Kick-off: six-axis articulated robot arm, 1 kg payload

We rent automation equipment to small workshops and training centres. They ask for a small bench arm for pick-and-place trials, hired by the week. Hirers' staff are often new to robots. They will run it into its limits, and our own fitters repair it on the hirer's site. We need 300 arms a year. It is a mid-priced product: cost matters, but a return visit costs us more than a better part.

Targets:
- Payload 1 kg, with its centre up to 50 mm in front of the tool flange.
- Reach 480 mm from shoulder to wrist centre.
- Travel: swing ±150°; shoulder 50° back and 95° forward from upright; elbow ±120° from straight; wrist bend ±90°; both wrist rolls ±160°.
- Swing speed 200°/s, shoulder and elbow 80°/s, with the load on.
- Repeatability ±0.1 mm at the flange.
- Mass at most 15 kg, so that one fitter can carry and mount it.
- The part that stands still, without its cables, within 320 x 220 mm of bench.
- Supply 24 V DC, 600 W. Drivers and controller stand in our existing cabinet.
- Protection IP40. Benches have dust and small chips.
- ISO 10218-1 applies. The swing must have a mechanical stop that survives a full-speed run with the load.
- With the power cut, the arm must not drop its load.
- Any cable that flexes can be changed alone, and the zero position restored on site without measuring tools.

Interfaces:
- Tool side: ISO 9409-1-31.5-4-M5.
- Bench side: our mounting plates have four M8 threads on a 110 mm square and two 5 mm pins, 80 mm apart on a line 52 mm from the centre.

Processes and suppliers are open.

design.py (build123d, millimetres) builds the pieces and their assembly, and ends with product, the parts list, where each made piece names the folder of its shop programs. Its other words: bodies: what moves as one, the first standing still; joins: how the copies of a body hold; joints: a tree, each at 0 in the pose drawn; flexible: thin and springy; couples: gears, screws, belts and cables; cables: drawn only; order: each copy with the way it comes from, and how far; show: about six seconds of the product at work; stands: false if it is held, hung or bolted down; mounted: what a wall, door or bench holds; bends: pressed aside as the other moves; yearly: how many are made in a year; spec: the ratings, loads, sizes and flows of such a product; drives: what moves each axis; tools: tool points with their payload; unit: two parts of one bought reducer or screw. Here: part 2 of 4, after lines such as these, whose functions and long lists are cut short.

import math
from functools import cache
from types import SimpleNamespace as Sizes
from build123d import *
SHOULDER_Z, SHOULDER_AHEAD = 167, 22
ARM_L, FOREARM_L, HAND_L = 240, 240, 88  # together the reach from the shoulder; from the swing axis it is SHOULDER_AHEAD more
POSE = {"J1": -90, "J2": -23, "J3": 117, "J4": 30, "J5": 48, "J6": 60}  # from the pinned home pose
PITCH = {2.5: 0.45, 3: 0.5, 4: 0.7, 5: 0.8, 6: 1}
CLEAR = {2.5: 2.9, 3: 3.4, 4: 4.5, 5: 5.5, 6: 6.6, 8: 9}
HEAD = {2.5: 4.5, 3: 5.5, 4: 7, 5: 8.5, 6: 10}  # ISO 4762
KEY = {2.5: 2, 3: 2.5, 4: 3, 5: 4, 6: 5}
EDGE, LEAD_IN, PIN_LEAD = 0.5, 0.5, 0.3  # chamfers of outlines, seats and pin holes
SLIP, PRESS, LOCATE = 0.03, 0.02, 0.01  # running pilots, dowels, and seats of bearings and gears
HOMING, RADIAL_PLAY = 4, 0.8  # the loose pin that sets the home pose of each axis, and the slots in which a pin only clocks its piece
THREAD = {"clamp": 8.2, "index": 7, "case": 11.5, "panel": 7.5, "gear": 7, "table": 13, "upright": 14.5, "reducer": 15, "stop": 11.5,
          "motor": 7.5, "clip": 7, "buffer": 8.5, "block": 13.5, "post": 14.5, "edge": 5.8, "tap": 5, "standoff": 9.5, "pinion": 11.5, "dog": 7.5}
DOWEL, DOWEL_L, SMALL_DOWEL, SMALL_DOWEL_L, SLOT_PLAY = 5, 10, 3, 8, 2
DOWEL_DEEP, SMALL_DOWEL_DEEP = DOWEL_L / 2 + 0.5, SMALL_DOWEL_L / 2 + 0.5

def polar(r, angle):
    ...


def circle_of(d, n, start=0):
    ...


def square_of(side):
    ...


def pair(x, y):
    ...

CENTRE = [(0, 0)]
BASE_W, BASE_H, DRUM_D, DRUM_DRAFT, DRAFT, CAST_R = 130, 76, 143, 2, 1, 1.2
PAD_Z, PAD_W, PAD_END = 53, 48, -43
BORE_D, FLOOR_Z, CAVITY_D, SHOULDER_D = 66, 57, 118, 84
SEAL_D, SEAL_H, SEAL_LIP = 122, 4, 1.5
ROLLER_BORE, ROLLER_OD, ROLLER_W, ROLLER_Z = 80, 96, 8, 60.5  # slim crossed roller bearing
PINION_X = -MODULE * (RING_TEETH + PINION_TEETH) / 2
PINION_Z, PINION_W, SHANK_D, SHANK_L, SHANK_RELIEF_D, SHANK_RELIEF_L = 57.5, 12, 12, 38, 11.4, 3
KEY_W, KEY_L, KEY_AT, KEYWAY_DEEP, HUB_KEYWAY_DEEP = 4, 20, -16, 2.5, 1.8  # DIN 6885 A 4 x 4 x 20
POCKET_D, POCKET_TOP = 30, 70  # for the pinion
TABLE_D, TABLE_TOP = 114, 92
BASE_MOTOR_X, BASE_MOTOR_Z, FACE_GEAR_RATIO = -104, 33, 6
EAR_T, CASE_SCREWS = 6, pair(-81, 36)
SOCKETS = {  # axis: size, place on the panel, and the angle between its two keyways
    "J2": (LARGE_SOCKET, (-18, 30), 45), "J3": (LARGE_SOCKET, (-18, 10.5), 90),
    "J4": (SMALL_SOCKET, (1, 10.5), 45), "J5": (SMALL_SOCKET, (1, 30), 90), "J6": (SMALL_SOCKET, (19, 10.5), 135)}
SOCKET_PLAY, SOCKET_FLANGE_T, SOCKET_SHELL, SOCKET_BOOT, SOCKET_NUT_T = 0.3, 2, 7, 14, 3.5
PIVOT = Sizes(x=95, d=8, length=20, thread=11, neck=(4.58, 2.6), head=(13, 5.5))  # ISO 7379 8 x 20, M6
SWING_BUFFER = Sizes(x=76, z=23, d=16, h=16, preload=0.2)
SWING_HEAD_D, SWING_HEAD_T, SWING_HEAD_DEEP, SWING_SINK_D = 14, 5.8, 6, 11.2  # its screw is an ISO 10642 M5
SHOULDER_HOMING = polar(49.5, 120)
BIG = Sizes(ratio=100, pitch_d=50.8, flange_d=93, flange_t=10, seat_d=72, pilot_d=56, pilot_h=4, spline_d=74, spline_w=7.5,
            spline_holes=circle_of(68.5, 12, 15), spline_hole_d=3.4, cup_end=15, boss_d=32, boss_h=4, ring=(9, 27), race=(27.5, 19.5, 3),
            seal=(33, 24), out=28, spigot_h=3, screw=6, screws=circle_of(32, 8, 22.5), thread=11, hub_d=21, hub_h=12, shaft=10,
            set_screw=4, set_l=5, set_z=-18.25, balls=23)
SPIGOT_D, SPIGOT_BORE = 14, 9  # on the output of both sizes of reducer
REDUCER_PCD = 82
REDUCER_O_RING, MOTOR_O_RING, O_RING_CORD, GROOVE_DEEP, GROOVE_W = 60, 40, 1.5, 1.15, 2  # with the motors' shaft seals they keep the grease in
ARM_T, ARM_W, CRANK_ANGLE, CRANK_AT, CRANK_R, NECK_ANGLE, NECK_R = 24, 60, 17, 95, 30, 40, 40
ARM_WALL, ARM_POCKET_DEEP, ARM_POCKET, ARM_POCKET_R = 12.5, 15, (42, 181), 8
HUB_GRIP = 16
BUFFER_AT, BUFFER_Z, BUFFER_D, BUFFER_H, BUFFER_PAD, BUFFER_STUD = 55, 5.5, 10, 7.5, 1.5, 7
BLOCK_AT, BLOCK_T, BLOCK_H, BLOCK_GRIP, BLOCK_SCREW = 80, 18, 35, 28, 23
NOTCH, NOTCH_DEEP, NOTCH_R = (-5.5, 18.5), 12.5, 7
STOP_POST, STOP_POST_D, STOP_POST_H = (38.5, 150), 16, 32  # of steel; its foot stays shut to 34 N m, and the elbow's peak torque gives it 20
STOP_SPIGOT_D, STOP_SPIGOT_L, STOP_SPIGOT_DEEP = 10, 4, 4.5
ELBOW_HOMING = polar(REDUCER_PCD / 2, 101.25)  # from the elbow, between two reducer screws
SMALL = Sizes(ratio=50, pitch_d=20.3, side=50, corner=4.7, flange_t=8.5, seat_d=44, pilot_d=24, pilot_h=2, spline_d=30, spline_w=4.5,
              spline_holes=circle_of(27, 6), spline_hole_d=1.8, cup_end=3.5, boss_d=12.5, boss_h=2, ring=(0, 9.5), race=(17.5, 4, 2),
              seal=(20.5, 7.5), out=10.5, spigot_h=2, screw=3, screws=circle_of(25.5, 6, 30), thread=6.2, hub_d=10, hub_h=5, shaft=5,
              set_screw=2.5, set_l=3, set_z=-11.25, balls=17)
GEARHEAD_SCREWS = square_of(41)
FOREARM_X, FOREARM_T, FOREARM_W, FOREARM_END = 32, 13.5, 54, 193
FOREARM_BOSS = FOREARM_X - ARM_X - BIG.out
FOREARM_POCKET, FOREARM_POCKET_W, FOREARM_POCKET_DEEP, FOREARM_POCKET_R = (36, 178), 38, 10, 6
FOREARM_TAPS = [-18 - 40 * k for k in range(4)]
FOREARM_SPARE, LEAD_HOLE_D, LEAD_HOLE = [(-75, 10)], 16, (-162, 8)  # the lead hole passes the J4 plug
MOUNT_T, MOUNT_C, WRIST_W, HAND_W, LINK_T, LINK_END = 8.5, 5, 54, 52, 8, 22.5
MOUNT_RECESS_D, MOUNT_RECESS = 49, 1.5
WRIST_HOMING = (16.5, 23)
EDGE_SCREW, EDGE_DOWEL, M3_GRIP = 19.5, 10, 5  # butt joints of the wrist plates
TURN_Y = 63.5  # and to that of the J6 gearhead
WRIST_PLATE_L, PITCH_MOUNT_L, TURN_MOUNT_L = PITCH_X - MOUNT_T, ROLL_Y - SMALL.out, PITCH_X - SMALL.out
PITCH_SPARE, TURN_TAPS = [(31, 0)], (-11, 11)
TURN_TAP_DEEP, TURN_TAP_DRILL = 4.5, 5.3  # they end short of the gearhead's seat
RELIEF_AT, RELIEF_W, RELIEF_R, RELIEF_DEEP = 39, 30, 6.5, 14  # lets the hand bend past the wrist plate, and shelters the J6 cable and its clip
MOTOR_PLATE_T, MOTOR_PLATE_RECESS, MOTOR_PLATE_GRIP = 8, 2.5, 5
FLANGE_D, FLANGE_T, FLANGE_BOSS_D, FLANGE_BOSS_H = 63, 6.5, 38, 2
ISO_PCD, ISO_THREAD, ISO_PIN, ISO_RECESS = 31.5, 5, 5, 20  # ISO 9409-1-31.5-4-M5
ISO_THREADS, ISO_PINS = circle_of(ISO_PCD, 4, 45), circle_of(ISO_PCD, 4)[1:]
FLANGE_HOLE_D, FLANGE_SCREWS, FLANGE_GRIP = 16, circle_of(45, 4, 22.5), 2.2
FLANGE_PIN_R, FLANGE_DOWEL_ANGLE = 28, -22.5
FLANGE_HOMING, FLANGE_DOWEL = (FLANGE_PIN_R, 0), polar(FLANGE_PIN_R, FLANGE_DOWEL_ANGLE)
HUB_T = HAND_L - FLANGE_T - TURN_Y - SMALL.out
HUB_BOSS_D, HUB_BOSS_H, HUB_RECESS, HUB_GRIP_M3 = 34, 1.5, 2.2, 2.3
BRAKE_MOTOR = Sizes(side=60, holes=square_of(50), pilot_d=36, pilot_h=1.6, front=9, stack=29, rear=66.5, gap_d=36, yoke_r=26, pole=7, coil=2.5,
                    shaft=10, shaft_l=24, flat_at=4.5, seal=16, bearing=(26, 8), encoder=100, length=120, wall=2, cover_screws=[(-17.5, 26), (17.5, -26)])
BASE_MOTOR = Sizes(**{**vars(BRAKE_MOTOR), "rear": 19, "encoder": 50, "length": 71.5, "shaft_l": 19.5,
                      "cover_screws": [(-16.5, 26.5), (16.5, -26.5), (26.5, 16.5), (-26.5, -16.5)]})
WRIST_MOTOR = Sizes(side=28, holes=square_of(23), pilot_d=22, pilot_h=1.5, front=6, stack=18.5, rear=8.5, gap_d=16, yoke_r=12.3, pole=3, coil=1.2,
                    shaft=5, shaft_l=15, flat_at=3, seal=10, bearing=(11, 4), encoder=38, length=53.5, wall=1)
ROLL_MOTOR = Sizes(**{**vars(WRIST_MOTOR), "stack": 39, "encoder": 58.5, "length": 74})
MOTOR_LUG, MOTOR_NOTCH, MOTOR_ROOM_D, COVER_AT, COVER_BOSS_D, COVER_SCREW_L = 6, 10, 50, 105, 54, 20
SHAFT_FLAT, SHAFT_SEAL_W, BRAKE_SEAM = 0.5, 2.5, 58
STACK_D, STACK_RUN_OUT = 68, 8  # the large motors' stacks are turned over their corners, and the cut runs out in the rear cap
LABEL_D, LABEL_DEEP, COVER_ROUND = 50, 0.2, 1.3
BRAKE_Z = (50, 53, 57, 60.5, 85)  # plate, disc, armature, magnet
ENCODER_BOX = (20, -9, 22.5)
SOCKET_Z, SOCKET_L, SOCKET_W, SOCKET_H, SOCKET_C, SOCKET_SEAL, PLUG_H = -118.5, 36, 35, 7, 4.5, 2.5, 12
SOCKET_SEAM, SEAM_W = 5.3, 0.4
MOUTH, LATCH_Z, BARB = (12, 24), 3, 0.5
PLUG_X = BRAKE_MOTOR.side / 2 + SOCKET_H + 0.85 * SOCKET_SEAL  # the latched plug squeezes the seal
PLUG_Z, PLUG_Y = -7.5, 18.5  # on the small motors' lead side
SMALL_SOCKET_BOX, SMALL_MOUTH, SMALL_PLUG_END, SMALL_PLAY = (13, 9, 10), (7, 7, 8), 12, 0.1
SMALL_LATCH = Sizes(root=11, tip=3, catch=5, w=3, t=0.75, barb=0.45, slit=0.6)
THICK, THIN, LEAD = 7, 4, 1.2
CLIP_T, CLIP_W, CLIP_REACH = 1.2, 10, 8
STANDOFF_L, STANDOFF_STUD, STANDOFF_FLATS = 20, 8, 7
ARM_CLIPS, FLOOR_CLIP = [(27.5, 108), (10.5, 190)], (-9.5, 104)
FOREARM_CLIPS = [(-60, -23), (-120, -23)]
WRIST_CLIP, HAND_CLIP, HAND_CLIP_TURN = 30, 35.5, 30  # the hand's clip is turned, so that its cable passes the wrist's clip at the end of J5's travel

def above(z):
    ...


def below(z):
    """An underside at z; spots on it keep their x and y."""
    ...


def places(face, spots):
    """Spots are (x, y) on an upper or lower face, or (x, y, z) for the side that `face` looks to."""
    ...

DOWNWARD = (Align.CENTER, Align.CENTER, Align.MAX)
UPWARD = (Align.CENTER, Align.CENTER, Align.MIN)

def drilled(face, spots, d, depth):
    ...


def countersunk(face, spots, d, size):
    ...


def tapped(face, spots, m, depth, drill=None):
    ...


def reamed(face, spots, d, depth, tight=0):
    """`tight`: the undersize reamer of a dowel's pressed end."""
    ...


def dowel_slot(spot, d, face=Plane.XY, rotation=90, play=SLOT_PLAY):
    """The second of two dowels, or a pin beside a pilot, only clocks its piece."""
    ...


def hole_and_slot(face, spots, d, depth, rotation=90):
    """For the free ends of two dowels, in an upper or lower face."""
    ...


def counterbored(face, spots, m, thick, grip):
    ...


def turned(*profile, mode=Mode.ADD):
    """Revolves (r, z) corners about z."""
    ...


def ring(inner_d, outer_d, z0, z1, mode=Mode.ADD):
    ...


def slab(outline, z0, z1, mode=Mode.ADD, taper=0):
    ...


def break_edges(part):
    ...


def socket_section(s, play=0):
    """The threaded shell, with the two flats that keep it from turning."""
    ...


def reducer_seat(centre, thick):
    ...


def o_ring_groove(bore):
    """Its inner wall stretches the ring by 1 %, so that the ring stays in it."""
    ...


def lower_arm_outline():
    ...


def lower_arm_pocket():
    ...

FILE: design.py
def output_seat(size, seat, thick, grip):
    """Pilot bore and screw holes for a reducer's output face, which lies at z = seat."""
    drilled(below(seat), CENTRE, SPIGOT_D, thick)
    countersunk(below(seat), CENTRE, SPIGOT_D, LEAD_IN)
    counterbored(above(seat + thick), size.screws, size.screw, thick, grip)


BLOCK_TAPS = [(side * BLOCK_SCREW, BLOCK_AT) for side in (-1, 1)]
ARM_HOMING, FOREARM_HOMING = (ELBOW_HOMING[0], ARM_L + ELBOW_HOMING[1]), (-ELBOW_HOMING[1], ELBOW_HOMING[0])
BUFFER_TAPS = {side: [(side * ARM_W / 2, BUFFER_AT, BUFFER_Z)] for side in (-1, 1)}


def make_lower_arm():
    with BuildPart() as arm:
        slab(lower_arm_outline(), 0, ARM_T)
        break_edges(arm)
        slab(lower_arm_pocket(), 0, ARM_POCKET_DEEP, mode=Mode.SUBTRACT)
        output_seat(BIG, 0, ARM_T, HUB_GRIP)
        reducer_seat((0, ARM_L), ARM_T)
        reamed(below(0), [SHOULDER_HOMING], HOMING, ARM_POCKET_DEEP)
        tapped(above(ARM_T), BLOCK_TAPS, 5, THREAD["block"], ARM_T)
        reamed(above(ARM_T), [ARM_HOMING], HOMING, ARM_POCKET_DEEP)
        tapped(above(ARM_T), [STOP_POST], 6, THREAD["post"])
        drilled(above(ARM_T), [STOP_POST], STOP_SPIGOT_D, STOP_SPIGOT_DEEP)
        countersunk(above(ARM_T), [STOP_POST], STOP_SPIGOT_D, PIN_LEAD)
        tapped(above(ARM_T), ARM_CLIPS, 4, THREAD["clip"])
        tapped(above(ARM_T), [FLOOR_CLIP], 4, ARM_T - ARM_POCKET_DEEP)
        for side, spots in BUFFER_TAPS.items():
            tapped((side, 0, 0), spots, 4, THREAD["buffer"])
    return arm.part


def elbow_stop_outline():
    with BuildSketch() as outline:
        Rectangle(ARM_W, BLOCK_H, align=(Align.CENTER, Align.MIN))
        with Locations((sum(NOTCH) / 2, 0)):
            RectangleRounded(NOTCH[1] - NOTCH[0], 2 * NOTCH_DEEP, NOTCH_R, mode=Mode.SUBTRACT)
    return outline.sketch


BLOCK_HOLES = [(x, BLOCK_H, BLOCK_T / 2) for x, y in BLOCK_TAPS]


def make_elbow_stop():
    with BuildPart() as stop:
        slab(elbow_stop_outline(), 0, BLOCK_T)
        break_edges(stop)
        counterbored((0, 1, 0), BLOCK_HOLES, 5, BLOCK_H, BLOCK_GRIP)
    return stop.part


def stop_post_outside():
    r, spigot = STOP_POST_D / 2, (STOP_SPIGOT_D - SLIP) / 2
    return [(spigot - PIN_LEAD, -STOP_SPIGOT_L), (spigot, PIN_LEAD - STOP_SPIGOT_L), (spigot, 0), (r, 0), (r, STOP_POST_H - EDGE), (r - EDGE, STOP_POST_H)]


def make_stop_post():
    with BuildPart() as post:
        turned(*stop_post_outside(), (CLEAR[6] / 2, STOP_POST_H), (CLEAR[6] / 2, -STOP_SPIGOT_L))
    return post.part


# ================================================================ forearm and wrist
def round_ended(width, centre, end):
    """A bar along x with a half circle about `centre`, square at `end`."""
    with BuildSketch() as outline:
        with BuildLine():
            Polyline((centre, width / 2), (end, width / 2), (end, -width / 2), (centre, -width / 2))
            ThreePointArc((centre, -width / 2), (centre - math.copysign(width / 2, end), 0), (centre, width / 2))
        make_face()
    return outline.sketch


def forearm_outline():
    return round_ended(FOREARM_W, 0, -FOREARM_END)


def forearm_pocket():
    with BuildSketch() as pocket:
        with Locations((-sum(FOREARM_POCKET) / 2, 0)):
            RectangleRounded(FOREARM_POCKET[1] - FOREARM_POCKET[0], FOREARM_POCKET_W, FOREARM_POCKET_R)
    return pocket.sketch


FOREARM_JOINT = MOUNT_T / 2 - FOREARM_END
FOREARM_EDGE_TAPS = [(x, FOREARM_W / 2, FOREARM_T / 2) for x in FOREARM_TAPS]


def forearm_home_slot():
    return dowel_slot(FOREARM_HOMING, HOMING, rotation=math.degrees(math.atan2(*FOREARM_HOMING[::-1])), play=RADIAL_PLAY)


def make_forearm():
    with BuildPart() as forearm:
        slab(forearm_outline(), 0, FOREARM_T)
        Cylinder(FOREARM_W / 2, FOREARM_BOSS, align=DOWNWARD, rotation=(0, 0, 90))
        break_edges(forearm)
        slab(forearm_pocket(), 0, FOREARM_POCKET_DEEP, mode=Mode.SUBTRACT)
        output_seat(BIG, -FOREARM_BOSS, FOREARM_BOSS + FOREARM_T, HUB_GRIP)
        counterbored(above(FOREARM_T), pair(FOREARM_JOINT, EDGE_SCREW), 3, FOREARM_T, M3_GRIP)
        hole_and_slot(below(0), pair(FOREARM_JOINT, EDGE_DOWEL), SMALL_DOWEL, SMALL_DOWEL_DEEP)
        drilled(above(FOREARM_T), [LEAD_HOLE], LEAD_HOLE_D, FOREARM_T)
        countersunk(above(FOREARM_T), [LEAD_HOLE], LEAD_HOLE_D, EDGE)
        drilled(above(FOREARM_T), FOREARM_SPARE, CLEAR[4], FOREARM_T)
        slab(forearm_home_slot(), 0, FOREARM_T, mode=Mode.SUBTRACT)
        tapped(above(FOREARM_T), FOREARM_CLIPS, 4, THREAD["clip"])
        tapped((0, 1, 0), FOREARM_EDGE_TAPS, 3, THREAD["tap"])
    return forearm.part


def mount_outline(width, end):
    with BuildSketch() as outline:
        with Locations((-width / 2, 0)):
            Rectangle(width / 2 + end, width, align=(Align.MIN, Align.CENTER))
        chamfer(outline.vertices().group_by(Axis.X)[0], MOUNT_C)
    return outline.sketch


def mount_plate(part, width, end, homing):
    """A plate that a gearhead is screwed to from below."""
    slab(mount_outline(width, end), 0, MOUNT_T)
    break_edges(part)
    drilled(below(0), CENTRE, SMALL.seat_d, MOUNT_T)
    countersunk(below(0), CENTRE, SMALL.seat_d, LEAD_IN)
    drilled(above(MOUNT_T), CENTRE, MOUNT_RECESS_D, MOUNT_RECESS)
    tapped(below(0), GEARHEAD_SCREWS, 3, MOUNT_T)
    reamed(above(MOUNT_T), [homing], HOMING, MOUNT_T)


def on_edge(x, y, thick):
    return [(x, side * y, thick / 2) for side in (-1, 1)]


def butt_end(end, thick):
    tapped((1, 0, 0), on_edge(end, EDGE_SCREW, thick), 3, THREAD["edge"])
    reamed((1, 0, 0), on_edge(end, EDGE_DOWEL, thick), SMALL_DOWEL, SMALL_DOWEL_DEEP, PRESS)


def make_roll_mount():
    with BuildPart() as mount:
        mount_plate(mount, WRIST_W, FOREARM_X, WRIST_HOMING)
        butt_end(FOREARM_X, MOUNT_T)
    return mount.part


PITCH_JOINT, PITCH_HOMING = PITCH_MOUNT_L - LINK_T / 2, (-WRIST_HOMING[0], -WRIST_HOMING[1])
PITCH_CLIP_HOLE = [(WRIST_CLIP, WRIST_W / 2, MOUNT_T / 2)]


def make_pitch_mount():
    with BuildPart() as mount:
        mount_plate(mount, WRIST_W, PITCH_MOUNT_L, PITCH_HOMING)
        counterbored(below(0), pair(PITCH_JOINT, EDGE_SCREW), 3, MOUNT_T, M3_GRIP)
        hole_and_slot(above(MOUNT_T), pair(PITCH_JOINT, EDGE_DOWEL), SMALL_DOWEL, SMALL_DOWEL_DEEP)
        tapped(above(MOUNT_T), PITCH_SPARE, 3, MOUNT_T)
        tapped((0, 1, 0), PITCH_CLIP_HOLE, 4, THREAD["clip"])
    return mount.part


TURN_JOINT = TURN_MOUNT_L - LINK_T / 2
TURN_TOP_TAPS, TURN_SIDE_TAPS = [(x, HAND_W / 2, MOUNT_T / 2) for x in TURN_TAPS], [(-HAND_W / 2, y, MOUNT_T / 2) for y in TURN_TAPS]


def make_turn_mount():
    with BuildPart() as mount:
        mount_plate(mount, HAND_W, TURN_MOUNT_L, FLANGE_HOMING)
        counterbored(above(MOUNT_T), pair(TURN_JOINT, EDGE_SCREW), 3, MOUNT_T, M3_GRIP)
        hole_and_slot(below(0), pair(TURN_JOINT, EDGE_DOWEL), SMALL_DOWEL, SMALL_DOWEL_DEEP)
        tapped((0, 1, 0), TURN_TOP_TAPS, 3, TURN_TAP_DEEP, TURN_TAP_DRILL)
        tapped((-1, 0, 0), TURN_SIDE_TAPS, 3, TURN_TAP_DEEP, TURN_TAP_DRILL)
    return mount.part


def wrist_plate_outline():
    return round_ended(WRIST_W, WRIST_W / 2 - LINK_END, WRIST_PLATE_L)


def hand_plate_outline():
    with BuildSketch() as outline:
        add(round_ended(HAND_W, HAND_W / 2 - LINK_END, TURN_Y))
        with Locations((RELIEF_AT, -HAND_W / 2)):
            RectangleRounded(RELIEF_W, 2 * RELIEF_DEEP, RELIEF_R, mode=Mode.SUBTRACT)
    return outline.sketch


def link_plate(part, outline, end):
    """A plate on a gearhead's output that carries the next mount on its end."""
    slab(outline, 0, LINK_T)
    break_edges(part)
    output_seat(SMALL, 0, LINK_T, M3_GRIP)
    reamed(above(LINK_T), [WRIST_HOMING], HOMING, LINK_T)
    butt_end(end, LINK_T)


def make_wrist_plate():
    with BuildPart() as plate:
        link_plate(plate, wrist_plate_outline(), WRIST_PLATE_L)
    return plate.part


HAND_CLIP_HOLE = [(HAND_CLIP, RELIEF_DEEP - HAND_W / 2, LINK_T / 2)]


def make_hand_plate():
    with BuildPart() as plate:
        link_plate(plate, hand_plate_outline(), TURN_Y)
        tapped((0, -1, 0), HAND_CLIP_HOLE, 4, THREAD["clip"])
    return plate.part


def gearhead_outline():
    with BuildSketch() as outline:
        Rectangle(SMALL.side, SMALL.side)
        chamfer(outline.vertices(), SMALL.corner)
    return outline.sketch


def make_motor_plate():
    with BuildPart() as plate:
        slab(gearhead_outline(), 0, MOTOR_PLATE_T)
        top = above(MOTOR_PLATE_T)
        drilled(top, CENTRE, WRIST_MOTOR.pilot_d, MOTOR_PLATE_T)
        drilled(top, CENTRE, SMALL.pilot_d, MOTOR_PLATE_RECESS)
        countersunk(top, CENTRE, SMALL.pilot_d, PIN_LEAD)
        countersunk(below(0), CENTRE, WRIST_MOTOR.pilot_d, PIN_LEAD)
        ring(*o_ring_groove(MOTOR_O_RING), MOTOR_PLATE_T - GROOVE_DEEP, MOTOR_PLATE_T, mode=Mode.SUBTRACT)
        counterbored(top, WRIST_MOTOR.holes, 2.5, MOTOR_PLATE_T, MOTOR_PLATE_GRIP)
        drilled(top, GEARHEAD_SCREWS, CLEAR[3], MOTOR_PLATE_T)
    return plate.part


def flange_hub_outside():
    r, boss = FLANGE_D / 2, HUB_BOSS_D / 2
    return [(boss, 0), (boss, HUB_BOSS_H), (r - PIN_LEAD, HUB_BOSS_H), (r, HUB_BOSS_H + PIN_LEAD), (r, HUB_T - PIN_LEAD), (r - PIN_LEAD, HUB_T)]


def flange_hub_inside():
    recess, bore, floor = FLANGE_BOSS_D / 2, SPIGOT_D / 2, HUB_T - HUB_RECESS
    return [(recess + PIN_LEAD, HUB_T), (recess, HUB_T - PIN_LEAD), (recess, floor), (bore, floor), (bore, LEAD_IN), (bore + LEAD_IN, 0)]


def hub_slot():
    return dowel_slot(FLANGE_DOWEL, HOMING, rotation=FLANGE_DOWEL_ANGLE, play=RADIAL_PLAY)


def make_flange_hub():
    with BuildPart() as hub:
        turned(*flange_hub_outside(), *flange_hub_inside())
        counterbored(above(HUB_T - HUB_RECESS), SMALL.screws, 3, HUB_T - HUB_RECESS, HUB_GRIP_M3)
        tapped(above(HUB_T), FLANGE_SCREWS, 4, HUB_T)
        reamed(above(HUB_T), [FLANGE_HOMING], HOMING, HUB_T - HUB_BOSS_H)
        slab(hub_slot(), 0, HUB_T, mode=Mode.SUBTRACT)
    return hub.part


def tool_flange_outside():
    r, boss = FLANGE_D / 2, (FLANGE_BOSS_D - SLIP) / 2
    return [(boss - PIN_LEAD, -FLANGE_BOSS_H), (boss, PIN_LEAD - FLANGE_BOSS_H), (boss, 0), (r - PIN_LEAD, 0), (r, PIN_LEAD), (r, FLANGE_T - PIN_LEAD), (r - PIN_LEAD, FLANGE_T)]


def tool_flange_inside():
    recess, bore = ISO_RECESS / 2, FLANGE_HOLE_D / 2
    return [(recess + LEAD_IN, FLANGE_T), (recess, FLANGE_T - LEAD_IN), (recess, 0), (bore, 0), (bore, -FLANGE_BOSS_H)]


def make_tool_flange():
    with BuildPart() as flange:
        turned(*tool_flange_outside(), *tool_flange_inside())
        face = above(FLANGE_T)
        tapped(face, ISO_THREADS, ISO_THREAD, FLANGE_T + FLANGE_BOSS_H)
        reamed(face, ISO_PINS, ISO_PIN, FLANGE_T + FLANGE_BOSS_H)
        reamed(face, [FLANGE_HOMING], HOMING, FLANGE_T)
        reamed(face, [FLANGE_DOWEL], HOMING, FLANGE_T, PRESS)
        counterbored(face, FLANGE_SCREWS, 4, FLANGE_T, FLANGE_GRIP)
    return flange.part


# ================================================================ bought: bearings and strain wave units
RACE_GAP = 0.25


def outer_race(r, z, h):
    """The V in an outer ring's bore, from the top down."""
    return [(r + RACE_GAP, z + h), (r + RACE_GAP + h, z), (r + RACE_GAP, z - h)]


def roller_row(r, z, h):
    # The crossed rollers as one ridge on the inner ring, from the bottom up
    return [(r - RACE_GAP, z - h), (r + 0.2, z - h), (r + 0.2 + h, z), (r + 0.2, z + h), (r - RACE_GAP, z + h)]


TABLE_RACE = ((ROLLER_BORE + ROLLER_OD) / 4, ROLLER_W / 2, 2)
RACE_SEAL_D, RACE_SEAL_T, RACE_SEAL_SUNK = (86, 90.6), 0.8, 0.2
RACE_SEAL_LIP, RACE_SEAL_RIM = 0.2, 0.1  # so far its lip presses on the inner ring, and its rim on the outer
RACE_SEAL_Z = (RACE_SEAL_SUNK, ROLLER_W - RACE_SEAL_SUNK - RACE_SEAL_T)


def race_seal_steps():
    for z in (0, RACE_SEAL_Z[1]):
        ring(*RACE_SEAL_D, z, z + RACE_SEAL_T + RACE_SEAL_SUNK, mode=Mode.SUBTRACT)


def make_table_bearing_seal():
    # Its steel core and lip are one flat ring
    with BuildPart() as seal:
        ring(RACE_SEAL_D[0] - 2 * RACE_SEAL_LIP, RACE_SEAL_D[1] + 2 * RACE_SEAL_RIM, 0, RACE_SEAL_T)
    return seal.part


def make_table_bearing_outer():
    # Its two halves, which the table clamps together, are one ring
    r = TABLE_RACE[0] + RACE_GAP
    with BuildPart() as outer:
        turned((r, 0), (ROLLER_OD / 2, 0), (ROLLER_OD / 2, ROLLER_W), (r, ROLLER_W), *outer_race(*TABLE_RACE))
        chamfer(outer.edges().filter_by(GeomType.CIRCLE).group_by(SortBy.RADIUS)[-1], EDGE)
        race_seal_steps()
    return outer.part


def make_table_bearing_inner():
    r = TABLE_RACE[0] - RACE_GAP
    with BuildPart() as inner:
        turned((ROLLER_BORE / 2, 0), (r, 0), *roller_row(*TABLE_RACE), (r, ROLLER_W), (ROLLER_BORE / 2, ROLLER_W))
        chamfer(inner.edges().filter_by(GeomType.CIRCLE).group_by(SortBy.RADIUS)[0], EDGE)
        race_seal_steps()
    return inner.part


def lip_seal(lip, rim, z0, z1, lift=0.3):
    """Open toward the grease at z0, with its lip `lift` from there."""
    # Drawn as fitted; free, its rim is 0.3 larger and its lip 1 smaller
    t, way = min(1, (rim - lip) / 3), math.copysign(1, z1 - z0)
    edge, back = z0 + way * lift, z1 - way * t
    with BuildPart() as seal:
        turned((rim, z0), (rim, z1), (lip + 0.6 * t, z1), (lip, edge + way * 0.5), (lip, edge), (lip + t, edge), (lip + 1.5 * t, back), (rim - t, back), (rim - t, z0))
    return seal.part


def make_table_seal():
    return lip_seal(TABLE_D / 2, SEAL_D / 2, BASE_H - SEAL_H, BASE_H, SEAL_LIP)


def make_reducer_seal(s):
    return lip_seal(s.race[0] - RACE_GAP, s.seal[0], s.seal[1], s.ring[1])

def make_reducer_housing(s):
    with BuildPart() as housing:
        if s is BIG:
            Cylinder(s.flange_d / 2, s.flange_t, align=DOWNWARD)
            break_edges(housing)
            ring(0, s.seat_d - SLIP, 0, s.ring[0])
            drilled(above(0), circle_of(REDUCER_PCD, 16), CLEAR[5], s.flange_t)
        else:
            slab(gearhead_outline(), -s.flange_t, 0)
            break_edges(housing)
            drilled(above(0), GEARHEAD_SCREWS, CLEAR[3], s.flange_t)
        drilled(below(-s.flange_t), CENTRE, s.spline_d, s.spline_w)
        drilled(below(-s.flange_t), CENTRE, s.pitch_d + 2, s.out)
    return housing.part


def make_circular_spline(s):
    # Its fine teeth and those of the cup are smooth faces
    with BuildPart() as spline:
        ring(s.pitch_d + 0.1, s.spline_d, -s.flange_t, s.spline_w - s.flange_t)
        ring(s.pitch_d + 0.1, s.pilot_d - SLIP, -s.flange_t - s.pilot_h, -s.flange_t)
        drilled(below(-s.flange_t), s.spline_holes, s.spline_hole_d, s.spline_w)
    return spline.part


def cup_bore(s):
    return 0.4785 * s.pitch_d


def make_flexspline(s):
    r, inner, t, rim, end, boss = 0.4965 * s.pitch_d, cup_bore(s), 0.012 * s.pitch_d, -s.flange_t, s.cup_end, s.boss_d / 2
    with BuildPart() as cup:
        turned((inner, rim), (r, rim), (r, rim + s.spline_w), (inner + t, rim + s.spline_w + t), (inner + t, end - 5 * t), (inner - 2 * t, end - 2 * t),
               (boss, end - 2 * t), (boss, end), (boss / 2, end), (boss / 2, end - s.boss_h), (boss, end - s.boss_h), (boss, end - 3 * t),
               (inner - 2.5 * t, end - 3 * t), (inner, end - 5.5 * t))
        drilled(above(end), circle_of(1.5 * boss, 8), boss / 4.5, s.boss_h)
    return cup.part


def make_wave_generator(s):
    # Cam, thin ball bearing and hub; the cam's ellipse of a few tenths is a circle
    ball, track, low = 0.07 * s.pitch_d, 0.41 * s.pitch_d, -s.flange_t
    with BuildPart() as cam:
        ring(s.shaft, 2 * cup_bore(s) - 0.1, low + 0.3, low + s.spline_w - 0.3)
        for z0, z1 in ((low, low + s.spline_w / 2 - ball / 6), (low + s.spline_w / 2 + ball / 6, low + s.spline_w)):
            ring(2 * track - 0.8 * ball, 2 * track + 0.8 * ball, z0, z1, mode=Mode.SUBTRACT)
        with Locations((0, 0, low + s.spline_w / 2)):
            with PolarLocations(track, s.balls):
                Sphere(ball / 2)
        ring(s.shaft, s.hub_d, low - s.hub_h, low + 0.3)
        with BuildSketch(above(low - s.hub_h)):  # the flat in its bore clocks it, and stops it on the end of the shaft's flat
            Circle(s.shaft / 2)
            with Locations((s.shaft / 2 - SHAFT_FLAT + SLIP, 0)):
                Rectangle(s.shaft, s.shaft, align=(Align.MIN, Align.CENTER), mode=Mode.INTERSECT)
        extrude(amount=s.hub_h)
        drilled(below(low), circle_of(0.58 * s.pitch_d, 12), 0.06 * s.pitch_d, s.spline_w)
        drilled((1, 0, 0), [(s.hub_d / 2, 0, s.set_z)], s.set_screw, s.hub_d / 2)
    return cam.part


def make_reducer_outer_ring(s):
    (low, top), r, seat = s.ring, s.race[0] + RACE_GAP, (s.seat_d - SLIP) / 2
    with BuildPart() as outer:
        turned((r, low), (seat, low), (seat, top - EDGE), (seat - EDGE, top), (s.seal[0], top), s.seal, (r, s.seal[1]), *outer_race(*s.race))
    return outer.part


def make_reducer_output(s):
    r, low, spigot, top = s.race[0] - RACE_GAP, s.race[1] - s.race[2] - 1.5, (SPIGOT_D - SLIP) / 2, s.out + s.spigot_h
    with BuildPart() as output:
        turned((0, low), (r, low), *roller_row(*s.race), (r, s.out - PIN_LEAD), (r - PIN_LEAD, s.out), (spigot, s.out), (spigot, top - PIN_LEAD), (spigot - PIN_LEAD, top), (0, top))
        if low < s.cup_end:
            drilled(below(low), CENTRE, s.pitch_d + 1.6, s.cup_end - low)
        drilled(above(s.out + s.spigot_h), CENTRE, SPIGOT_BORE, 6)
        drilled(above(s.out), s.screws, s.screw, s.thread)
    return output.part


# ================================================================ bought: stepper motors
def motor_outline(m):
    with BuildSketch() as outline:
        Rectangle(m.side, m.side)
        if m.side > 50:
            with Locations(*square_of(m.side)):
                RectangleRounded(2 * MOTOR_NOTCH, 2 * MOTOR_NOTCH, 4.5, mode=Mode.SUBTRACT)
            fillet([v for v in outline.vertices() if max(abs(v.X), abs(v.Y)) > m.side / 2 - 0.1], 0.8)
        else:
            chamfer(outline.vertices(), 1.8)
    return outline.sketch


def stack_end(m):
    return m.front + m.stack


def turn_corners(m):
    if m.side > 50:
        r, out, end = STACK_D / 2, math.hypot(m.side / 2, m.side / 2 - MOTOR_NOTCH), -stack_end(m)
        turned((r, -MOTOR_LUG), (r, end), (out, end - STACK_RUN_OUT), (m.side, end - STACK_RUN_OUT), (m.side, -MOTOR_LUG), mode=Mode.SUBTRACT)


def bearing_heights(m):
    return [-m.front, -stack_end(m) - m.bearing[1]]


def coil_room(m, z0, z1):
    ring(m.gap_d - 2, 2 * m.yoke_r, z0, z1, mode=Mode.SUBTRACT)


def make_motor_front(m):
    with BuildPart() as cap:
        slab(motor_outline(m), -m.front, 0)
        if m.side > 50:
            with BuildSketch():
                RectangleRounded(m.side, m.side, 3.5)
            extrude(amount=-MOTOR_LUG)
            drilled(above(0), m.holes, CLEAR[4], MOTOR_LUG)
        else:
            drilled(above(0), m.holes, 2.5, 4)
        ring(0, m.pilot_d - SLIP, 0, m.pilot_h)
        drilled(above(m.pilot_h), CENTRE, m.shaft + 1, m.front + m.pilot_h)
        if m is not BASE_MOTOR:
            drilled(above(m.pilot_h), CENTRE, m.seal, SHAFT_SEAL_W)
        drilled(below(-m.front), CENTRE, *m.bearing)
        coil_room(m, -m.front, -m.front + m.coil + 0.5)
        turn_corners(m)
    return cap.part


def make_shaft_seal(m):
    return lip_seal(m.shaft / 2, m.seal / 2, m.pilot_h, m.pilot_h - SHAFT_SEAL_W)


def make_stator(m):
    with BuildPart() as stator:
        with BuildSketch(above(-m.front)):
            add(motor_outline(m))
            Circle(m.yoke_r, mode=Mode.SUBTRACT)
            Circle(m.gap_d / 2 + m.coil / 2)
            with PolarLocations(m.gap_d / 2, 8):
                Rectangle(m.yoke_r - m.gap_d / 2 + 0.5, m.pole, align=(Align.MIN, Align.CENTER))
            with PolarLocations(m.gap_d / 2, 8, 22.5):
                Rectangle(2 * m.coil, m.coil, mode=Mode.SUBTRACT)
            Circle(m.gap_d / 2, mode=Mode.SUBTRACT)
        extrude(amount=-m.stack)
        turn_corners(m)
    return stator.part


def make_windings(m):
    inner, outer = m.gap_d / 2 + 0.6 * m.coil, math.sqrt(m.yoke_r**2 - (m.pole / 2 + m.coil) ** 2) - 0.1
    with BuildPart() as coils:
        with BuildSketch(Plane.YZ.offset(inner), mode=Mode.PRIVATE) as turn:
            with Locations((0, -m.front - m.stack / 2)):
                RectangleRounded(m.pole + 2 * m.coil, m.stack + 2 * m.coil, m.coil)
                Rectangle(m.pole, m.stack, mode=Mode.SUBTRACT)
        coil = extrude(turn.sketch, amount=outer - inner, mode=Mode.PRIVATE)
        with PolarLocations(0, 8):
            add(coil)
        ring(2 * outer - m.coil, 2 * outer, -stack_end(m) - m.coil - 0.3, -stack_end(m) - m.coil / 2)  # the wires from coil to coil
    return coils.part


def make_rotor(m):
    """Two 50-tooth cups, half a tooth apart, round an axial magnet."""
    r, cup = m.gap_d / 2 - 0.1, 0.45 * m.stack - 0.5
    with BuildPart() as rotor:
        ring(0, m.shaft, -m.encoder - 6, m.shaft_l)
        ring(0, 0.8 * m.gap_d, 1 - stack_end(m), -m.front - 1)
        for start, low in ((0, -m.front - 0.5 - cup), (3.6, 0.5 - stack_end(m))):
            with BuildSketch(above(low)):
                Polygon(*[polar(r * f, start + 7.2 * k + a) for k in range(50) for f, a in ((1, 0), (1, 2.6), (0.95, 4.9))], align=None)
            extrude(amount=cup)
        if m is BASE_MOTOR:  # the shaft ends in the face gear's pinion
            ring(FACE_PINION_D, m.shaft + 1, 6, m.shaft_l, mode=Mode.SUBTRACT)
        else:
            seat, end = (m.shaft - LOCATE) / 2, m.shaft_l
            turned((seat, m.flat_at), (m.shaft, m.flat_at), (m.shaft, end), (seat - LEAD_IN, end), (seat, end - LEAD_IN), mode=Mode.SUBTRACT)
            with Locations((m.shaft / 2 - SHAFT_FLAT, 0, m.flat_at)):
                Box(m.shaft, m.shaft, m.shaft_l, align=(Align.MIN, Align.CENTER, Align.MIN), mode=Mode.SUBTRACT)
    return rotor.part


@cache
def make_ball_bearing_outer(bore, d, w):
    track, ball = (bore + d) / 4, (d - bore) * 0.28
    with BuildPart() as outer:
        ring(2 * track + 0.6 * ball, d, 0, w)
        with Locations((0, 0, w / 2)):
            Torus(track, ball / 2 + 0.03, mode=Mode.SUBTRACT)
    return outer.part


@cache
def make_ball_bearing_inner(bore, d, w):
    track, ball = (bore + d) / 4, (d - bore) * 0.28
    with BuildPart() as inner:
        ring(bore, 2 * track - 0.6 * ball, 0, w)
        with Locations((0, 0, w / 2)):
            with PolarLocations(track, 8, 22.5):
                Sphere(ball / 2)
    return inner.part


def encoder_box(wall=0):
    """The small motors' encoder, which stands out on the side of their leads."""
    with BuildSketch() as outline:
        with Locations((0, sum(ENCODER_BOX[1:]) / 2)):
            RectangleRounded(ENCODER_BOX[0] - 2 * wall, ENCODER_BOX[2] - ENCODER_BOX[1] - 2 * wall, 2 - wall)
    return outline.sketch


def make_motor_rear(m):
    top, end = -stack_end(m), -BRAKE_SEAM if m is BRAKE_MOTOR else -stack_end(m) - m.rear
    with BuildPart() as cap:
        slab(motor_outline(m), end, top)
        drilled(above(top), CENTRE, *m.bearing)
        coil_room(m, top - m.coil - 0.5, top)
        turn_corners(m)
        if m.side > 50:
            drilled(below(end), CENTRE, MOTOR_ROOM_D, -end - BRAKE_Z[0])
            drilled(below(1.5 - m.length), m.cover_screws, 2.5, COVER_SCREW_L + 1)
        else:
            with Locations((0, m.side / 2, end + 1)):
                Box(11, 5, 6, align=(Align.CENTER, Align.MIN, Align.MIN))
            slab(encoder_box(), 1 - m.encoder, end)
            with Locations((0, m.side / 2 + 1, end)):
                Box(13, m.side, m.encoder, align=(Align.CENTER, Align.MIN, Align.MAX), mode=Mode.SUBTRACT)
            with Locations(*[(x, ENCODER_BOX[2] - 2, end) for x in (-8.2, 8.2)]):  # heads of the cover's two screws
                Sphere(1.5)
        drilled(above(top), CENTRE, m.shaft + 1, m.encoder)
    return cap.part


def make_brake_housing():
    m = BRAKE_MOTOR
    end = -stack_end(m) - m.rear
    with BuildPart() as housing:
        slab(motor_outline(m), end, -BRAKE_SEAM)
        ring(0, m.side - 6, -COVER_AT, end)
        drilled(above(-BRAKE_SEAM), CENTRE, MOTOR_ROOM_D, COVER_AT - BRAKE_SEAM)
        drilled(below(1.5 - m.length), m.cover_screws, 2.5, COVER_SCREW_L + 1)
    return housing.part


def make_brake_magnet():
    with BuildPart() as magnet:
        ring(14, MOTOR_ROOM_D, -BRAKE_Z[4], -BRAKE_Z[3] - 0.2)
        ring(24, 38, -BRAKE_Z[4] + 4, -BRAKE_Z[3], mode=Mode.SUBTRACT)
        drilled(above(-BRAKE_Z[3]), circle_of(44, 6), 4, 12)
    return magnet.part


def make_brake_coil():
    with BuildPart() as coil:
        ring(24, 38, -BRAKE_Z[4] + 4, -BRAKE_Z[3] - 1.5)
    return coil.part


def make_brake_plates():
    """Fixed plate and armature on three guide sleeves, with the six springs that close them."""
    with BuildPart() as plates:
        for z0, z1 in (BRAKE_Z[0:2], BRAKE_Z[2:4]):
            ring(18, MOTOR_ROOM_D - 1, -z1, -z0)
        with Locations(*places(above(-BRAKE_Z[1]), circle_of(45, 3, 30))):
            Cylinder(1.75, BRAKE_Z[2] - BRAKE_Z[1], align=DOWNWARD)
        with Locations(*places(above(-BRAKE_Z[3]), circle_of(44, 6))):
            Cylinder(1.8, 12, align=DOWNWARD)
    return plates.part


def make_brake_disc():
    with BuildPart() as disc:
        ring(BRAKE_MOTOR.shaft, 40, -BRAKE_Z[2] + 0.03, -BRAKE_Z[1] - 0.03)
        ring(BRAKE_MOTOR.shaft, 16, -BRAKE_Z[3] + 0.5, -BRAKE_Z[0] - 1)
    return disc.part


def counting_gears(m):
    """Places and diameters of the three gears that count the turns."""
    if m.side > 50:
        return [(polar(14, 90), 12), (polar(14.6, 142), 13), (polar(13.5, -50), 11)]
    return [((0, 7.5), 7), ((-3.7, 13.5), 7), ((3.3, 16), 7.6)]


def encoder_outline(m):
    with BuildSketch() as outline:
        if m.side > 50:
            Circle(MOTOR_ROOM_D / 2)
            Rectangle(42, 42, mode=Mode.INTERSECT)
        else:
            add(encoder_box(m.wall))
    return outline.sketch


def make_encoder_carrier(m):
    with BuildPart() as carrier:
        slab(encoder_outline(m), -m.encoder - 1.5, -m.encoder)
        drilled(above(-m.encoder), CENTRE, m.shaft + 1, 1.5)
        posts = square_of(32) if m.side > 50 else [(-7, -6), (7, -6), (-7, 19.5), (7, 7)]
        with Locations(*places(above(-m.encoder - 1.5), posts)):
            Cylinder(1.2, 7.5, align=DOWNWARD)
    return carrier.part


def make_encoder_gears(m):
    with BuildPart() as gears:
        for spot, d in counting_gears(m):
            with BuildSketch(above(-m.encoder - 2.5)):
                with Locations(spot):
                    Polygon(*[polar(d / 2 - 0.1 - 0.5 * (k % 2), 7.5 * k) for k in range(48)], align=None)
            extrude(amount=-2)
            with Locations(*places(above(-m.encoder - 1.5), [spot])):
                Cylinder(d / 5, 5.5, align=DOWNWARD)
    return gears.part


def make_encoder_magnet(m):
    with BuildPart() as magnet:
        ring(m.shaft, 1.55 * m.shaft, -m.encoder - 6, -m.encoder - 2)
        ring(0, 1.2 * m.shaft, -m.encoder - 7.3, -m.encoder - 6)
    return magnet.part


def make_encoder_board(m):
    with BuildPart() as board:
        slab(encoder_outline(m), -m.encoder - 10.2, -m.encoder - 9)
        with Locations(*places(below(-m.encoder - 8), CENTRE + [spot for spot, d in counting_gears(m)])):
            Box(3, 3, 1, align=UPWARD)
        with Locations((0, 0.1 * m.side, -m.encoder - 10.2)):
            Box(m.side / 5, m.side / 5, 1.2, align=DOWNWARD)
    return board.part


def make_encoder_cover(m):
    with BuildPart() as cover:
        if m.side > 50:
            top = -COVER_AT if m is BRAKE_MOTOR else -stack_end(m) - m.rear
            slab(motor_outline(m), 1.5 - m.length, top)
            ring(0, COVER_BOSS_D, -m.length, 1.5 - m.length)
            fillet(cover.faces().sort_by(Axis.Z)[0].edges(), COVER_ROUND)
            drilled(below(-m.length), CENTRE, LABEL_D, LABEL_DEEP)
            drilled(above(top), CENTRE, MOTOR_ROOM_D, m.length + top - 3)
            drilled(below(1.5 - m.length), m.cover_screws, 2.5, m.length)
            if m is BASE_MOTOR:  # cable outlet
                with Locations((m.side / 2, 0, 1.5 - m.length)):
                    Box(8.5, 26, 24, align=(Align.MIN, Align.CENTER, Align.MIN))
        else:
            slab(encoder_box(), -m.length, 1 - m.encoder)
            slab(encoder_outline(m), m.wall - m.length, -m.encoder, mode=Mode.SUBTRACT)
            drilled(above(1 - m.encoder), CENTRE, m.shaft + 1, 1)
    return cover.part


def make_cover_screw():
    with BuildPart() as screw:
        turned((0, -COVER_SCREW_L), (1.25, -COVER_SCREW_L), (1.25, 0), (2.7, 0), (2.7, 1.2), (1.9, 2.2), (0, 2.2))
        with Locations((0, 0, 2.2)):
            Box(2.6, 0.7, 1.2, align=DOWNWARD, mode=Mode.SUBTRACT)
            Box(0.7, 2.6, 1.2, align=DOWNWARD, mode=Mode.SUBTRACT)
    return screw.part


def on_motor_side(x, width, length, radius, height, mode=Mode.ADD):
    """A block that stands on the socket's side of a brake motor."""
    with BuildSketch(Plane.YZ.offset(x)) as block:
        with Locations((0, SOCKET_Z + SOCKET_L / 2)):
            RectangleRounded(width, length, radius)
    extrude(block.sketch, amount=height, mode=mode)


def make_motor_socket():
    x = BRAKE_MOTOR.side / 2
    with BuildPart() as socket:
        with BuildSketch(above(SOCKET_Z)) as section:  # its bevels let a key past to the adapter's screws
            with Locations((x, 0)):
                Rectangle(SOCKET_H, SOCKET_W, align=(Align.MIN, Align.CENTER))
            chamfer(section.vertices().group_by(Axis.X)[-1], SOCKET_C)
        extrude(amount=SOCKET_L)
        on_motor_side(x + 1, *MOUTH, 0.5, SOCKET_H, Mode.SUBTRACT)
        on_motor_side(x + 1, MOUTH[0], MOUTH[1] + 2, 0.5, LATCH_Z - 1, Mode.SUBTRACT)
        with BuildSketch(Plane.YZ.offset(x + SOCKET_SEAM)):  # the seam under its cover plate
            with Locations((0, SOCKET_Z + SOCKET_L / 2)):
                Rectangle(SOCKET_W + 1, SOCKET_L + 1)
                Rectangle(SOCKET_W - 2 * SOCKET_C + 1, SOCKET_L - 1, mode=Mode.SUBTRACT)
        extrude(amount=SEAM_W, mode=Mode.SUBTRACT)
        with Locations(Location((x + 2.8, -SOCKET_W / 2, SOCKET_Z + 4), (90, 0, 0))):  # earth screw: boss, washer and cross-recessed head
            Cylinder(2.7, 7, align=UPWARD)
            with Locations((0, 0, 4)):
                Cylinder(3.5, 0.8, align=UPWARD)
            with Locations((0, 0, 7)):
                Box(2.6, 0.7, 1.2, align=DOWNWARD, mode=Mode.SUBTRACT)
                Box(0.7, 2.6, 1.2, align=DOWNWARD, mode=Mode.SUBTRACT)
    return socket.part


def make_socket_seal():
    x = BRAKE_MOTOR.side / 2 + SOCKET_H
    with BuildPart() as seal:
        on_motor_side(x, 24, SOCKET_L - 2, 3, SOCKET_SEAL)
        on_motor_side(x, MOUTH[0] + 2, MOUTH[1] + 2, 1, SOCKET_SEAL, Mode.SUBTRACT)
    return seal.part


def make_motor_plug():
    catch, middle, end = BRAKE_MOTOR.side / 2 + LATCH_Z - 0.05, SOCKET_Z + SOCKET_L / 2, MOUTH[1] / 2 - 0.05
    with BuildPart() as plug:
        with BuildSketch(Plane.XZ):
            Polygon((PLUG_X, SOCKET_Z + 2), (PLUG_X + 2, SOCKET_Z + 2), (PLUG_X + PLUG_H, SOCKET_Z + 16), (PLUG_X + PLUG_H, SOCKET_Z + SOCKET_L), (PLUG_X, SOCKET_Z + SOCKET_L), align=None)
        extrude(amount=9, both=True)
        fillet(plug.edges().filter_by(Axis.Z).group_by(Axis.X)[-1], 3)
        on_motor_side(catch - 1.5, MOUTH[0] - 0.1, MOUTH[1] - 5, 0.5, PLUG_X - catch + 1.5)
        with BuildSketch(Plane.XZ):
            for way in (-1, 1):
                hook = [(PLUG_X, end), (catch, end), (catch, end + BARB), (catch - 1.7, end - 0.3), (catch - 1.7, end - 0.8), (PLUG_X, end - 0.8)]
                Polygon(*[(x, middle + way * z) for x, z in hook[::way]], align=None)
        extrude(amount=3, both=True)
    return plug.part


def plug_place(m):
    """The small plug lies across the motor, and enters its socket from the side that the cable comes from."""
    return Pos(0, PLUG_Y, PLUG_Z) * Rot(0, 0 if m is ROLL_MOTOR else 180, 0)


SMALL_MOUTH_FLOOR = SMALL_SOCKET_BOX[0] / 2 - SMALL_MOUTH[0]
SMALL_PINS = [(SMALL_MOUTH_FLOOR, y, z) for y in (-1.2, 0.8) for z in (-2.25, -0.75, 0.75, 2.25)]


def small_plug_section(play=0):
    """One corner is cut off as a key."""
    with BuildSketch(Plane.YZ.offset(SMALL_MOUTH_FLOOR + play)) as section:
        Rectangle(SMALL_MOUTH[1] - play, SMALL_MOUTH[2] - play)
        chamfer(section.vertices().group_by(Axis.X)[0].sort_by(Axis.Y)[0], 1.5)
    return section.sketch


def make_lead_socket(m):
    """The sleeve where the motor leads come out, and the socket that they end in."""
    latch = SMALL_LATCH
    with BuildPart(mode=Mode.PRIVATE) as shell:
        Box(*SMALL_SOCKET_BOX)
        chamfer(shell.edges().filter_by(Axis.X).group_by(Axis.Y)[-1], 0.5)
        extrude(small_plug_section(), amount=SMALL_MOUTH[0], mode=Mode.SUBTRACT)
        with Locations((latch.catch + SMALL_PLAY / 2, 0)):
            Box(latch.catch - latch.tip + 0.5, SMALL_SOCKET_BOX[1], latch.w + 0.4, align=(Align.MAX, Align.MIN, Align.CENTER), mode=Mode.SUBTRACT)
        with Locations(*places((1, 0, 0), SMALL_PINS)):
            Cylinder(0.3, 3, align=UPWARD)
    with BuildPart() as socket:
        with Locations((0, m.side / 2, -stack_end(m) - m.rear + 7)):
            Box(9, 4.6, 8, align=(Align.CENTER, Align.MIN, Align.MIN))
        chamfer(socket.edges().filter_by(Axis.Z).group_by(Axis.Y)[-1], 0.8)
        add(plug_place(m) * shell.part)
    return socket.part


def make_lead_plug(end):
    latch, top = SMALL_LATCH, (SMALL_MOUTH[1] - SMALL_PLAY) / 2
    with BuildPart() as plug:
        extrude(small_plug_section(SMALL_PLAY), amount=end - SMALL_MOUTH_FLOOR - SMALL_PLAY)
        drilled((-1, 0, 0), SMALL_PINS, 0.7, 3.5)
        with Locations((latch.root, top - latch.t - latch.slit)):
            Box(latch.root - latch.tip + latch.slit, top, latch.w + 2 * latch.slit, align=(Align.MAX, Align.MIN, Align.CENTER), mode=Mode.SUBTRACT)
        with BuildSketch():
            Polygon((latch.tip, top - latch.t), (latch.root, top - latch.t), (latch.root, top), (latch.catch, top), (latch.catch, top + latch.barb), (latch.tip, top), align=None)
        extrude(amount=latch.w / 2, both=True)
    return plug.part


# ================================================================ bought: the base motor's right-angle gearbox, about its output axis
FACE_PINION_D, CASE_LOW, CASE_ROOM_D, CASE_ROOM, INPUT_FLANGE_T = 8, 3, 52, (12, 43), 8
CASE_R, CASE_FRONT = BASE_MOTOR.side / 2, BASE_MOTOR_X - PINION_X
CASE_NECK_L, CASE_NECK_W = 3, 54
CASE_STEP_Z = 44.5  # above it the case stands back from the housing's bore
GEARBOX_BEARING, SHAFT_WEB = (20, 32, 7), (13, 19)  # the pinion's screw bears on the web in the hollow shaft
GEARBOX_BEARING_Z = (CASE_ROOM[0] - GEARBOX_BEARING[2] + 1, CASE_ROOM[1])
CASE_MOTOR_HOLES = [(CASE_FRONT, y, BASE_MOTOR_Z + z) for y, z in BASE_MOTOR.holes]


def make_gearbox_case():
    with BuildPart() as case:
        slab(round_ended(2 * CASE_R, 0, CASE_FRONT + INPUT_FLANGE_T + CASE_NECK_L), CASE_LOW, PAD_Z)
        slab(round_ended(CASE_NECK_W, 0, CASE_FRONT + INPUT_FLANGE_T), CASE_LOW + 1, PAD_Z)
        with BuildSketch(Plane.YZ.offset(CASE_FRONT)):
            with Locations((0, BASE_MOTOR_Z)):
                RectangleRounded(2 * CASE_R - 1, 2 * CASE_R - 1, 3.5)
        extrude(amount=INPUT_FLANGE_T)
        ears = [(x - PINION_X, y) for x, y in CASE_SCREWS]
        with BuildSketch(above(PAD_Z)):
            with Locations((ears[0][0], 0)):
                RectangleRounded(13, 2 * ears[1][1] + 11, 3)
        extrude(amount=-EAR_T)
        with Locations((CASE_ROOM_D / 2, 0, CASE_STEP_Z)):
            Box(CASE_R, 2 * CASE_R, PAD_Z, align=(Align.MIN, Align.CENTER, Align.MIN), mode=Mode.SUBTRACT)
        ring(0, POCKET_D - SLIP, PAD_Z, FLOOR_Z - 0.5)
        drilled(below(CASE_LOW), CENTRE, CASE_ROOM_D, CASE_ROOM[1] - CASE_LOW)
        drilled(below(CASE_ROOM[1]), CENTRE, *GEARBOX_BEARING[1:])
        drilled(above(FLOOR_Z), CENTRE, GEARBOX_BEARING[0] + 0.4, 10)
        drilled(above(PAD_Z), ears, CLEAR[4], EAR_T)
        drilled((-1, 0, 0), [(CASE_FRONT, 0, BASE_MOTOR_Z)], BASE_MOTOR.pilot_d, 3)
        drilled((-1, 0, 0), [(CASE_FRONT, 0, BASE_MOTOR_Z)], BASE_MOTOR.shaft + 4, 20)
        drilled((-1, 0, 0), CASE_MOTOR_HOLES, 4, THREAD["motor"])
    return case.part


def make_gearbox_cover():
    with BuildPart() as cover:
        ring(0, CASE_ROOM_D, CASE_LOW, CASE_ROOM[0] + 1)
        drilled(above(CASE_ROOM[0] + 1), CENTRE, *GEARBOX_BEARING[1:])
        drilled(above(GEARBOX_BEARING_Z[0]), CENTRE, 27, 0.7)
        drilled(below(CASE_LOW), CENTRE, SHANK_D, CASE_ROOM[0])
        ring(36, CASE_ROOM_D - 6, CASE_LOW + 3, CASE_ROOM[0] + 1, mode=Mode.SUBTRACT)
    return cover.part


def make_face_gear():
    # In one with its hollow shaft; the 60 fine teeth are a smooth rim
    rim, seat, teeth = FACE_GEAR_RATIO * FACE_PINION_D / 2, GEARBOX_BEARING[0] / 2, BASE_MOTOR_Z - FACE_PINION_D / 2 - 0.05
    low, hub = GEARBOX_BEARING_Z[0], seat + 1.5
    with BuildPart() as gear:
        turned((0, low), (seat, low), (seat, CASE_ROOM[0] + 1), (hub, CASE_ROOM[0] + 1), (hub, teeth - 8), (rim + 1, teeth - 8), (rim + 1, teeth), (rim - 5, teeth), (rim - 5, teeth - 3),
               (hub, teeth - 3), (hub, CASE_ROOM[1]), (seat, CASE_ROOM[1]), (seat, PINION_Z - 1.5), (seat - 1.5, PINION_Z), (0, PINION_Z))
        drilled(above(PINION_Z), CENTRE, SHANK_D, PINION_Z - SHAFT_WEB[1])
        countersunk(above(PINION_Z), CENTRE, SHANK_D, PIN_LEAD)
        drilled(below(low), CENTRE, SHANK_D, SHAFT_WEB[0] - low)
        drilled(above(PINION_Z), CENTRE, CLEAR[5], PINION_Z)
        with Locations((0, 0, PINION_Z)):
            Box(SHANK_D / 2 + HUB_KEYWAY_DEEP, KEY_W, KEY_L / 2 - KEY_AT + 2, align=(Align.MIN, Align.CENTER, Align.MAX), mode=Mode.SUBTRACT)
    return gear.part


# ================================================================ bought: small parts
def hex_socket(z, across, depth):
    with BuildSketch(above(z)) as socket:
        RegularPolygon(across / 2, 6, major_radius=False)
    extrude(socket.sketch, amount=-depth, mode=Mode.SUBTRACT)


@cache
def make_cap_screw(m, length):
    with BuildPart() as screw:
        r, head, tip = m / 2, HEAD[m] / 2, 0.7 * PITCH[m]
        turned((0, -length), (r - tip, -length), (r, tip - length), (r, 0), (head, 0), (head, 0.9 * m), (head - 0.1 * m, m), (0, m))
        hex_socket(m, KEY[m], 0.55 * m)
    return screw.part


def make_countersunk_screw(m, length):
    with BuildPart() as screw:
        r, head, tip = m / 2, SWING_SINK_D / 2, 0.7 * PITCH[m]
        turned((0, -length), (r - tip, -length), (r, tip - length), (r, r - head), (head, 0), (0, 0))
        hex_socket(0, 0.6 * m, 0.45 * m)
    return screw.part


@cache
def make_set_screw(m, length):
    with BuildPart() as screw:
        tip = 0.7 * PITCH[m]
        turned((0, -length), (m / 2 - tip, -length), (m / 2, tip - length), (m / 2, 0), (0, 0))
        hex_socket(0, m / 2, 0.4 * length)
    return screw.part


@cache
def make_dowel(d, length):
    with BuildPart() as dowel:
        Cylinder(d / 2, length, align=UPWARD)
        chamfer(dowel.edges().filter_by(GeomType.CIRCLE), d / 10)
    return dowel.part


def make_key():
    with BuildPart() as key:
        with BuildSketch():
            SlotOverall(KEY_L, KEY_W)
        extrude(amount=KEY_W)
        chamfer(key.edges().filter_by(Axis.Z, reverse=True), 0.2)
    return key.part


def make_pivot_screw():
    r, (neck, neck_l), (head, head_h), top = (PIVOT.d - SLIP) / 2, PIVOT.neck, PIVOT.head, PIVOT.length
    with BuildPart() as screw:
        turned((0, -PIVOT.thread), (2.4, -PIVOT.thread), (3, 0.6 - PIVOT.thread), (3, -neck_l), (neck / 2, -neck_l), (neck / 2, 0), (r - 0.2, 0), (r, 0.2), (r, top),
               (head / 2, top), (head / 2, top + head_h - EDGE), (head / 2 - EDGE, top + head_h), (0, top + head_h))
        hex_socket(top + head_h, 4, 3.3)
    return screw.part


def make_standoff():
    with BuildPart() as standoff:
        with BuildSketch():
            RegularPolygon(STANDOFF_FLATS / 2, 6, major_radius=False, rotation=30)
        extrude(amount=STANDOFF_L)
        turned((0, -STANDOFF_STUD), (1.6, -STANDOFF_STUD), (2, 0.4 - STANDOFF_STUD), (2, 0), (0, 0))
        drilled(above(STANDOFF_L), CENTRE, 4, STANDOFF_STUD)
    return standoff.part


STUD_HEAD = (10, 1.2)  # moulded into the swing buffer


def make_swing_buffer_stud():
    with BuildPart() as stud:
        ring(0, STUD_HEAD[0], 0, STUD_HEAD[1])
        ring(0, 4, -BUFFER_STUD, 0)
    return stud.part


def make_swing_buffer():
    with BuildPart() as buffer:
        ring(0, SWING_BUFFER.d, 0, SWING_BUFFER.h)
        chamfer(buffer.edges().sort_by(Axis.Z)[-1], EDGE)
        drilled(below(0), CENTRE, *STUD_HEAD)
    return buffer.part


def make_o_ring(bore):
    with BuildPart() as seal:
        Torus((bore + O_RING_CORD) / 2, O_RING_CORD / 2)
    return seal.part


def make_buffer_stud():
    with BuildPart() as stud:
        ring(0, BUFFER_D, 0, BUFFER_H - BUFFER_PAD)
        ring(0, 4, -BUFFER_STUD, 0)
        drilled(above(BUFFER_H - BUFFER_PAD), CENTRE, BUFFER_D - 1.5, 3)
    return stud.part


def make_buffer_pad():
    with BuildPart() as pad:
        ring(0, BUFFER_D - 1.5, BUFFER_H - BUFFER_PAD - 3, BUFFER_H)
        chamfer(pad.edges().sort_by(Axis.Z)[-1], EDGE)
    return pad.part


@cache
def make_clip(d):
    """About its screw; the cable runs along y."""
    with BuildPart() as clip:
        with BuildSketch(Plane.XZ):
            with Locations((-d / 2 - CLIP_REACH, 0)):
                Rectangle(d / 2 + CLIP_REACH + 4.5, 2 * CLIP_T, align=Align.MIN)
                with Locations((0, d / 2 + CLIP_T)):
                    Circle(d / 2 + CLIP_T)
                    Circle(d / 2, mode=Mode.SUBTRACT)
        extrude(amount=CLIP_W / 2, both=True)
        fillet(clip.edges().filter_by(Axis.Z).group_by(Axis.X)[-1], 0.4 * CLIP_W)
        drilled(above(2 * CLIP_T), CENTRE, CLEAR[4], 2 * CLIP_T)
    return clip.part


def make_grommet():
    wall, hole, bore = FOREARM_T - FOREARM_POCKET_DEEP, LEAD_HOLE_D / 2, THIN / 2 + 0.1
    with BuildPart() as grommet:
        turned((bore, -1.5), (hole, -1.5), (hole + 1.5, 0), (hole, 0), (hole, wall), (hole + 2, wall), (hole + 2, wall + 0.8), (hole + 1, wall + 1.5), (bore, wall + 1.5))
    return grommet.part


def make_panel_socket(axis):
    """Keyed shell with its pins, flange, and the boot that is moulded over the cable's end."""
    s, spot, key = SOCKETS[axis]
    with BuildPart() as socket:
        slab(socket_section(s), 0, SOCKET_SHELL)
        turned((0, 0), (s.flange / 2, 0), (s.flange / 2, -SOCKET_FLANGE_T), (s.d / 2, -SOCKET_FLANGE_T), (s.bore / 2 - 1, -SOCKET_BOOT), (0, -SOCKET_BOOT))
        with BuildSketch(above(SOCKET_SHELL)):
            Circle(s.bore / 2)
            with PolarLocations(s.bore / 2, 2, 90 - key / 2, key, endpoint=True):
                Rectangle(0.8, 1.2)
        extrude(amount=-SOCKET_SHELL, mode=Mode.SUBTRACT)
        with PolarLocations(0.3 * s.bore, s.poles):
            Cylinder(0.45, 4, align=UPWARD)
    return socket.part


def make_socket_nut(s):
    with BuildPart() as nut:
        ring(s.d, s.flange, 0, SOCKET_NUT_T)
        with Locations((0, 0, SOCKET_NUT_T)):  # for a face spanner
            Box(2 * s.flange, 2, 1.2, align=DOWNWARD, mode=Mode.SUBTRACT)
    return nut.part


# ================================================================ frames
def side(x):
    """For plates that lie across the shoulder's axis: their x points back, their y up."""
    return Location(Plane.YZ.offset(x))


def facing(y):
    """For plates that look forward, toward -y."""
    return Location(Plane.XZ.offset(y))


BASE = Location()
SHOULDER = Pos(0, -SHOULDER_AHEAD, SHOULDER_Z)
ARM = SHOULDER * Rot(POSE["J2"], 0, 0)
FOREARM = ARM * Pos(0, 0, ARM_L) * Rot(POSE["J3"] - 90, 0, 0)
WRIST = FOREARM * Pos(0, -FOREARM_L, 0) * Rot(0, POSE["J4"], 0)
HAND = WRIST * Rot(POSE["J5"], 0, 0)
FLANGE = HAND * Rot(0, POSE["J6"], 0)

AT_PINION = Pos(PINION_X, 0, 0)
AT_FACE_GEAR = AT_PINION * Rot(0, 0, 180)
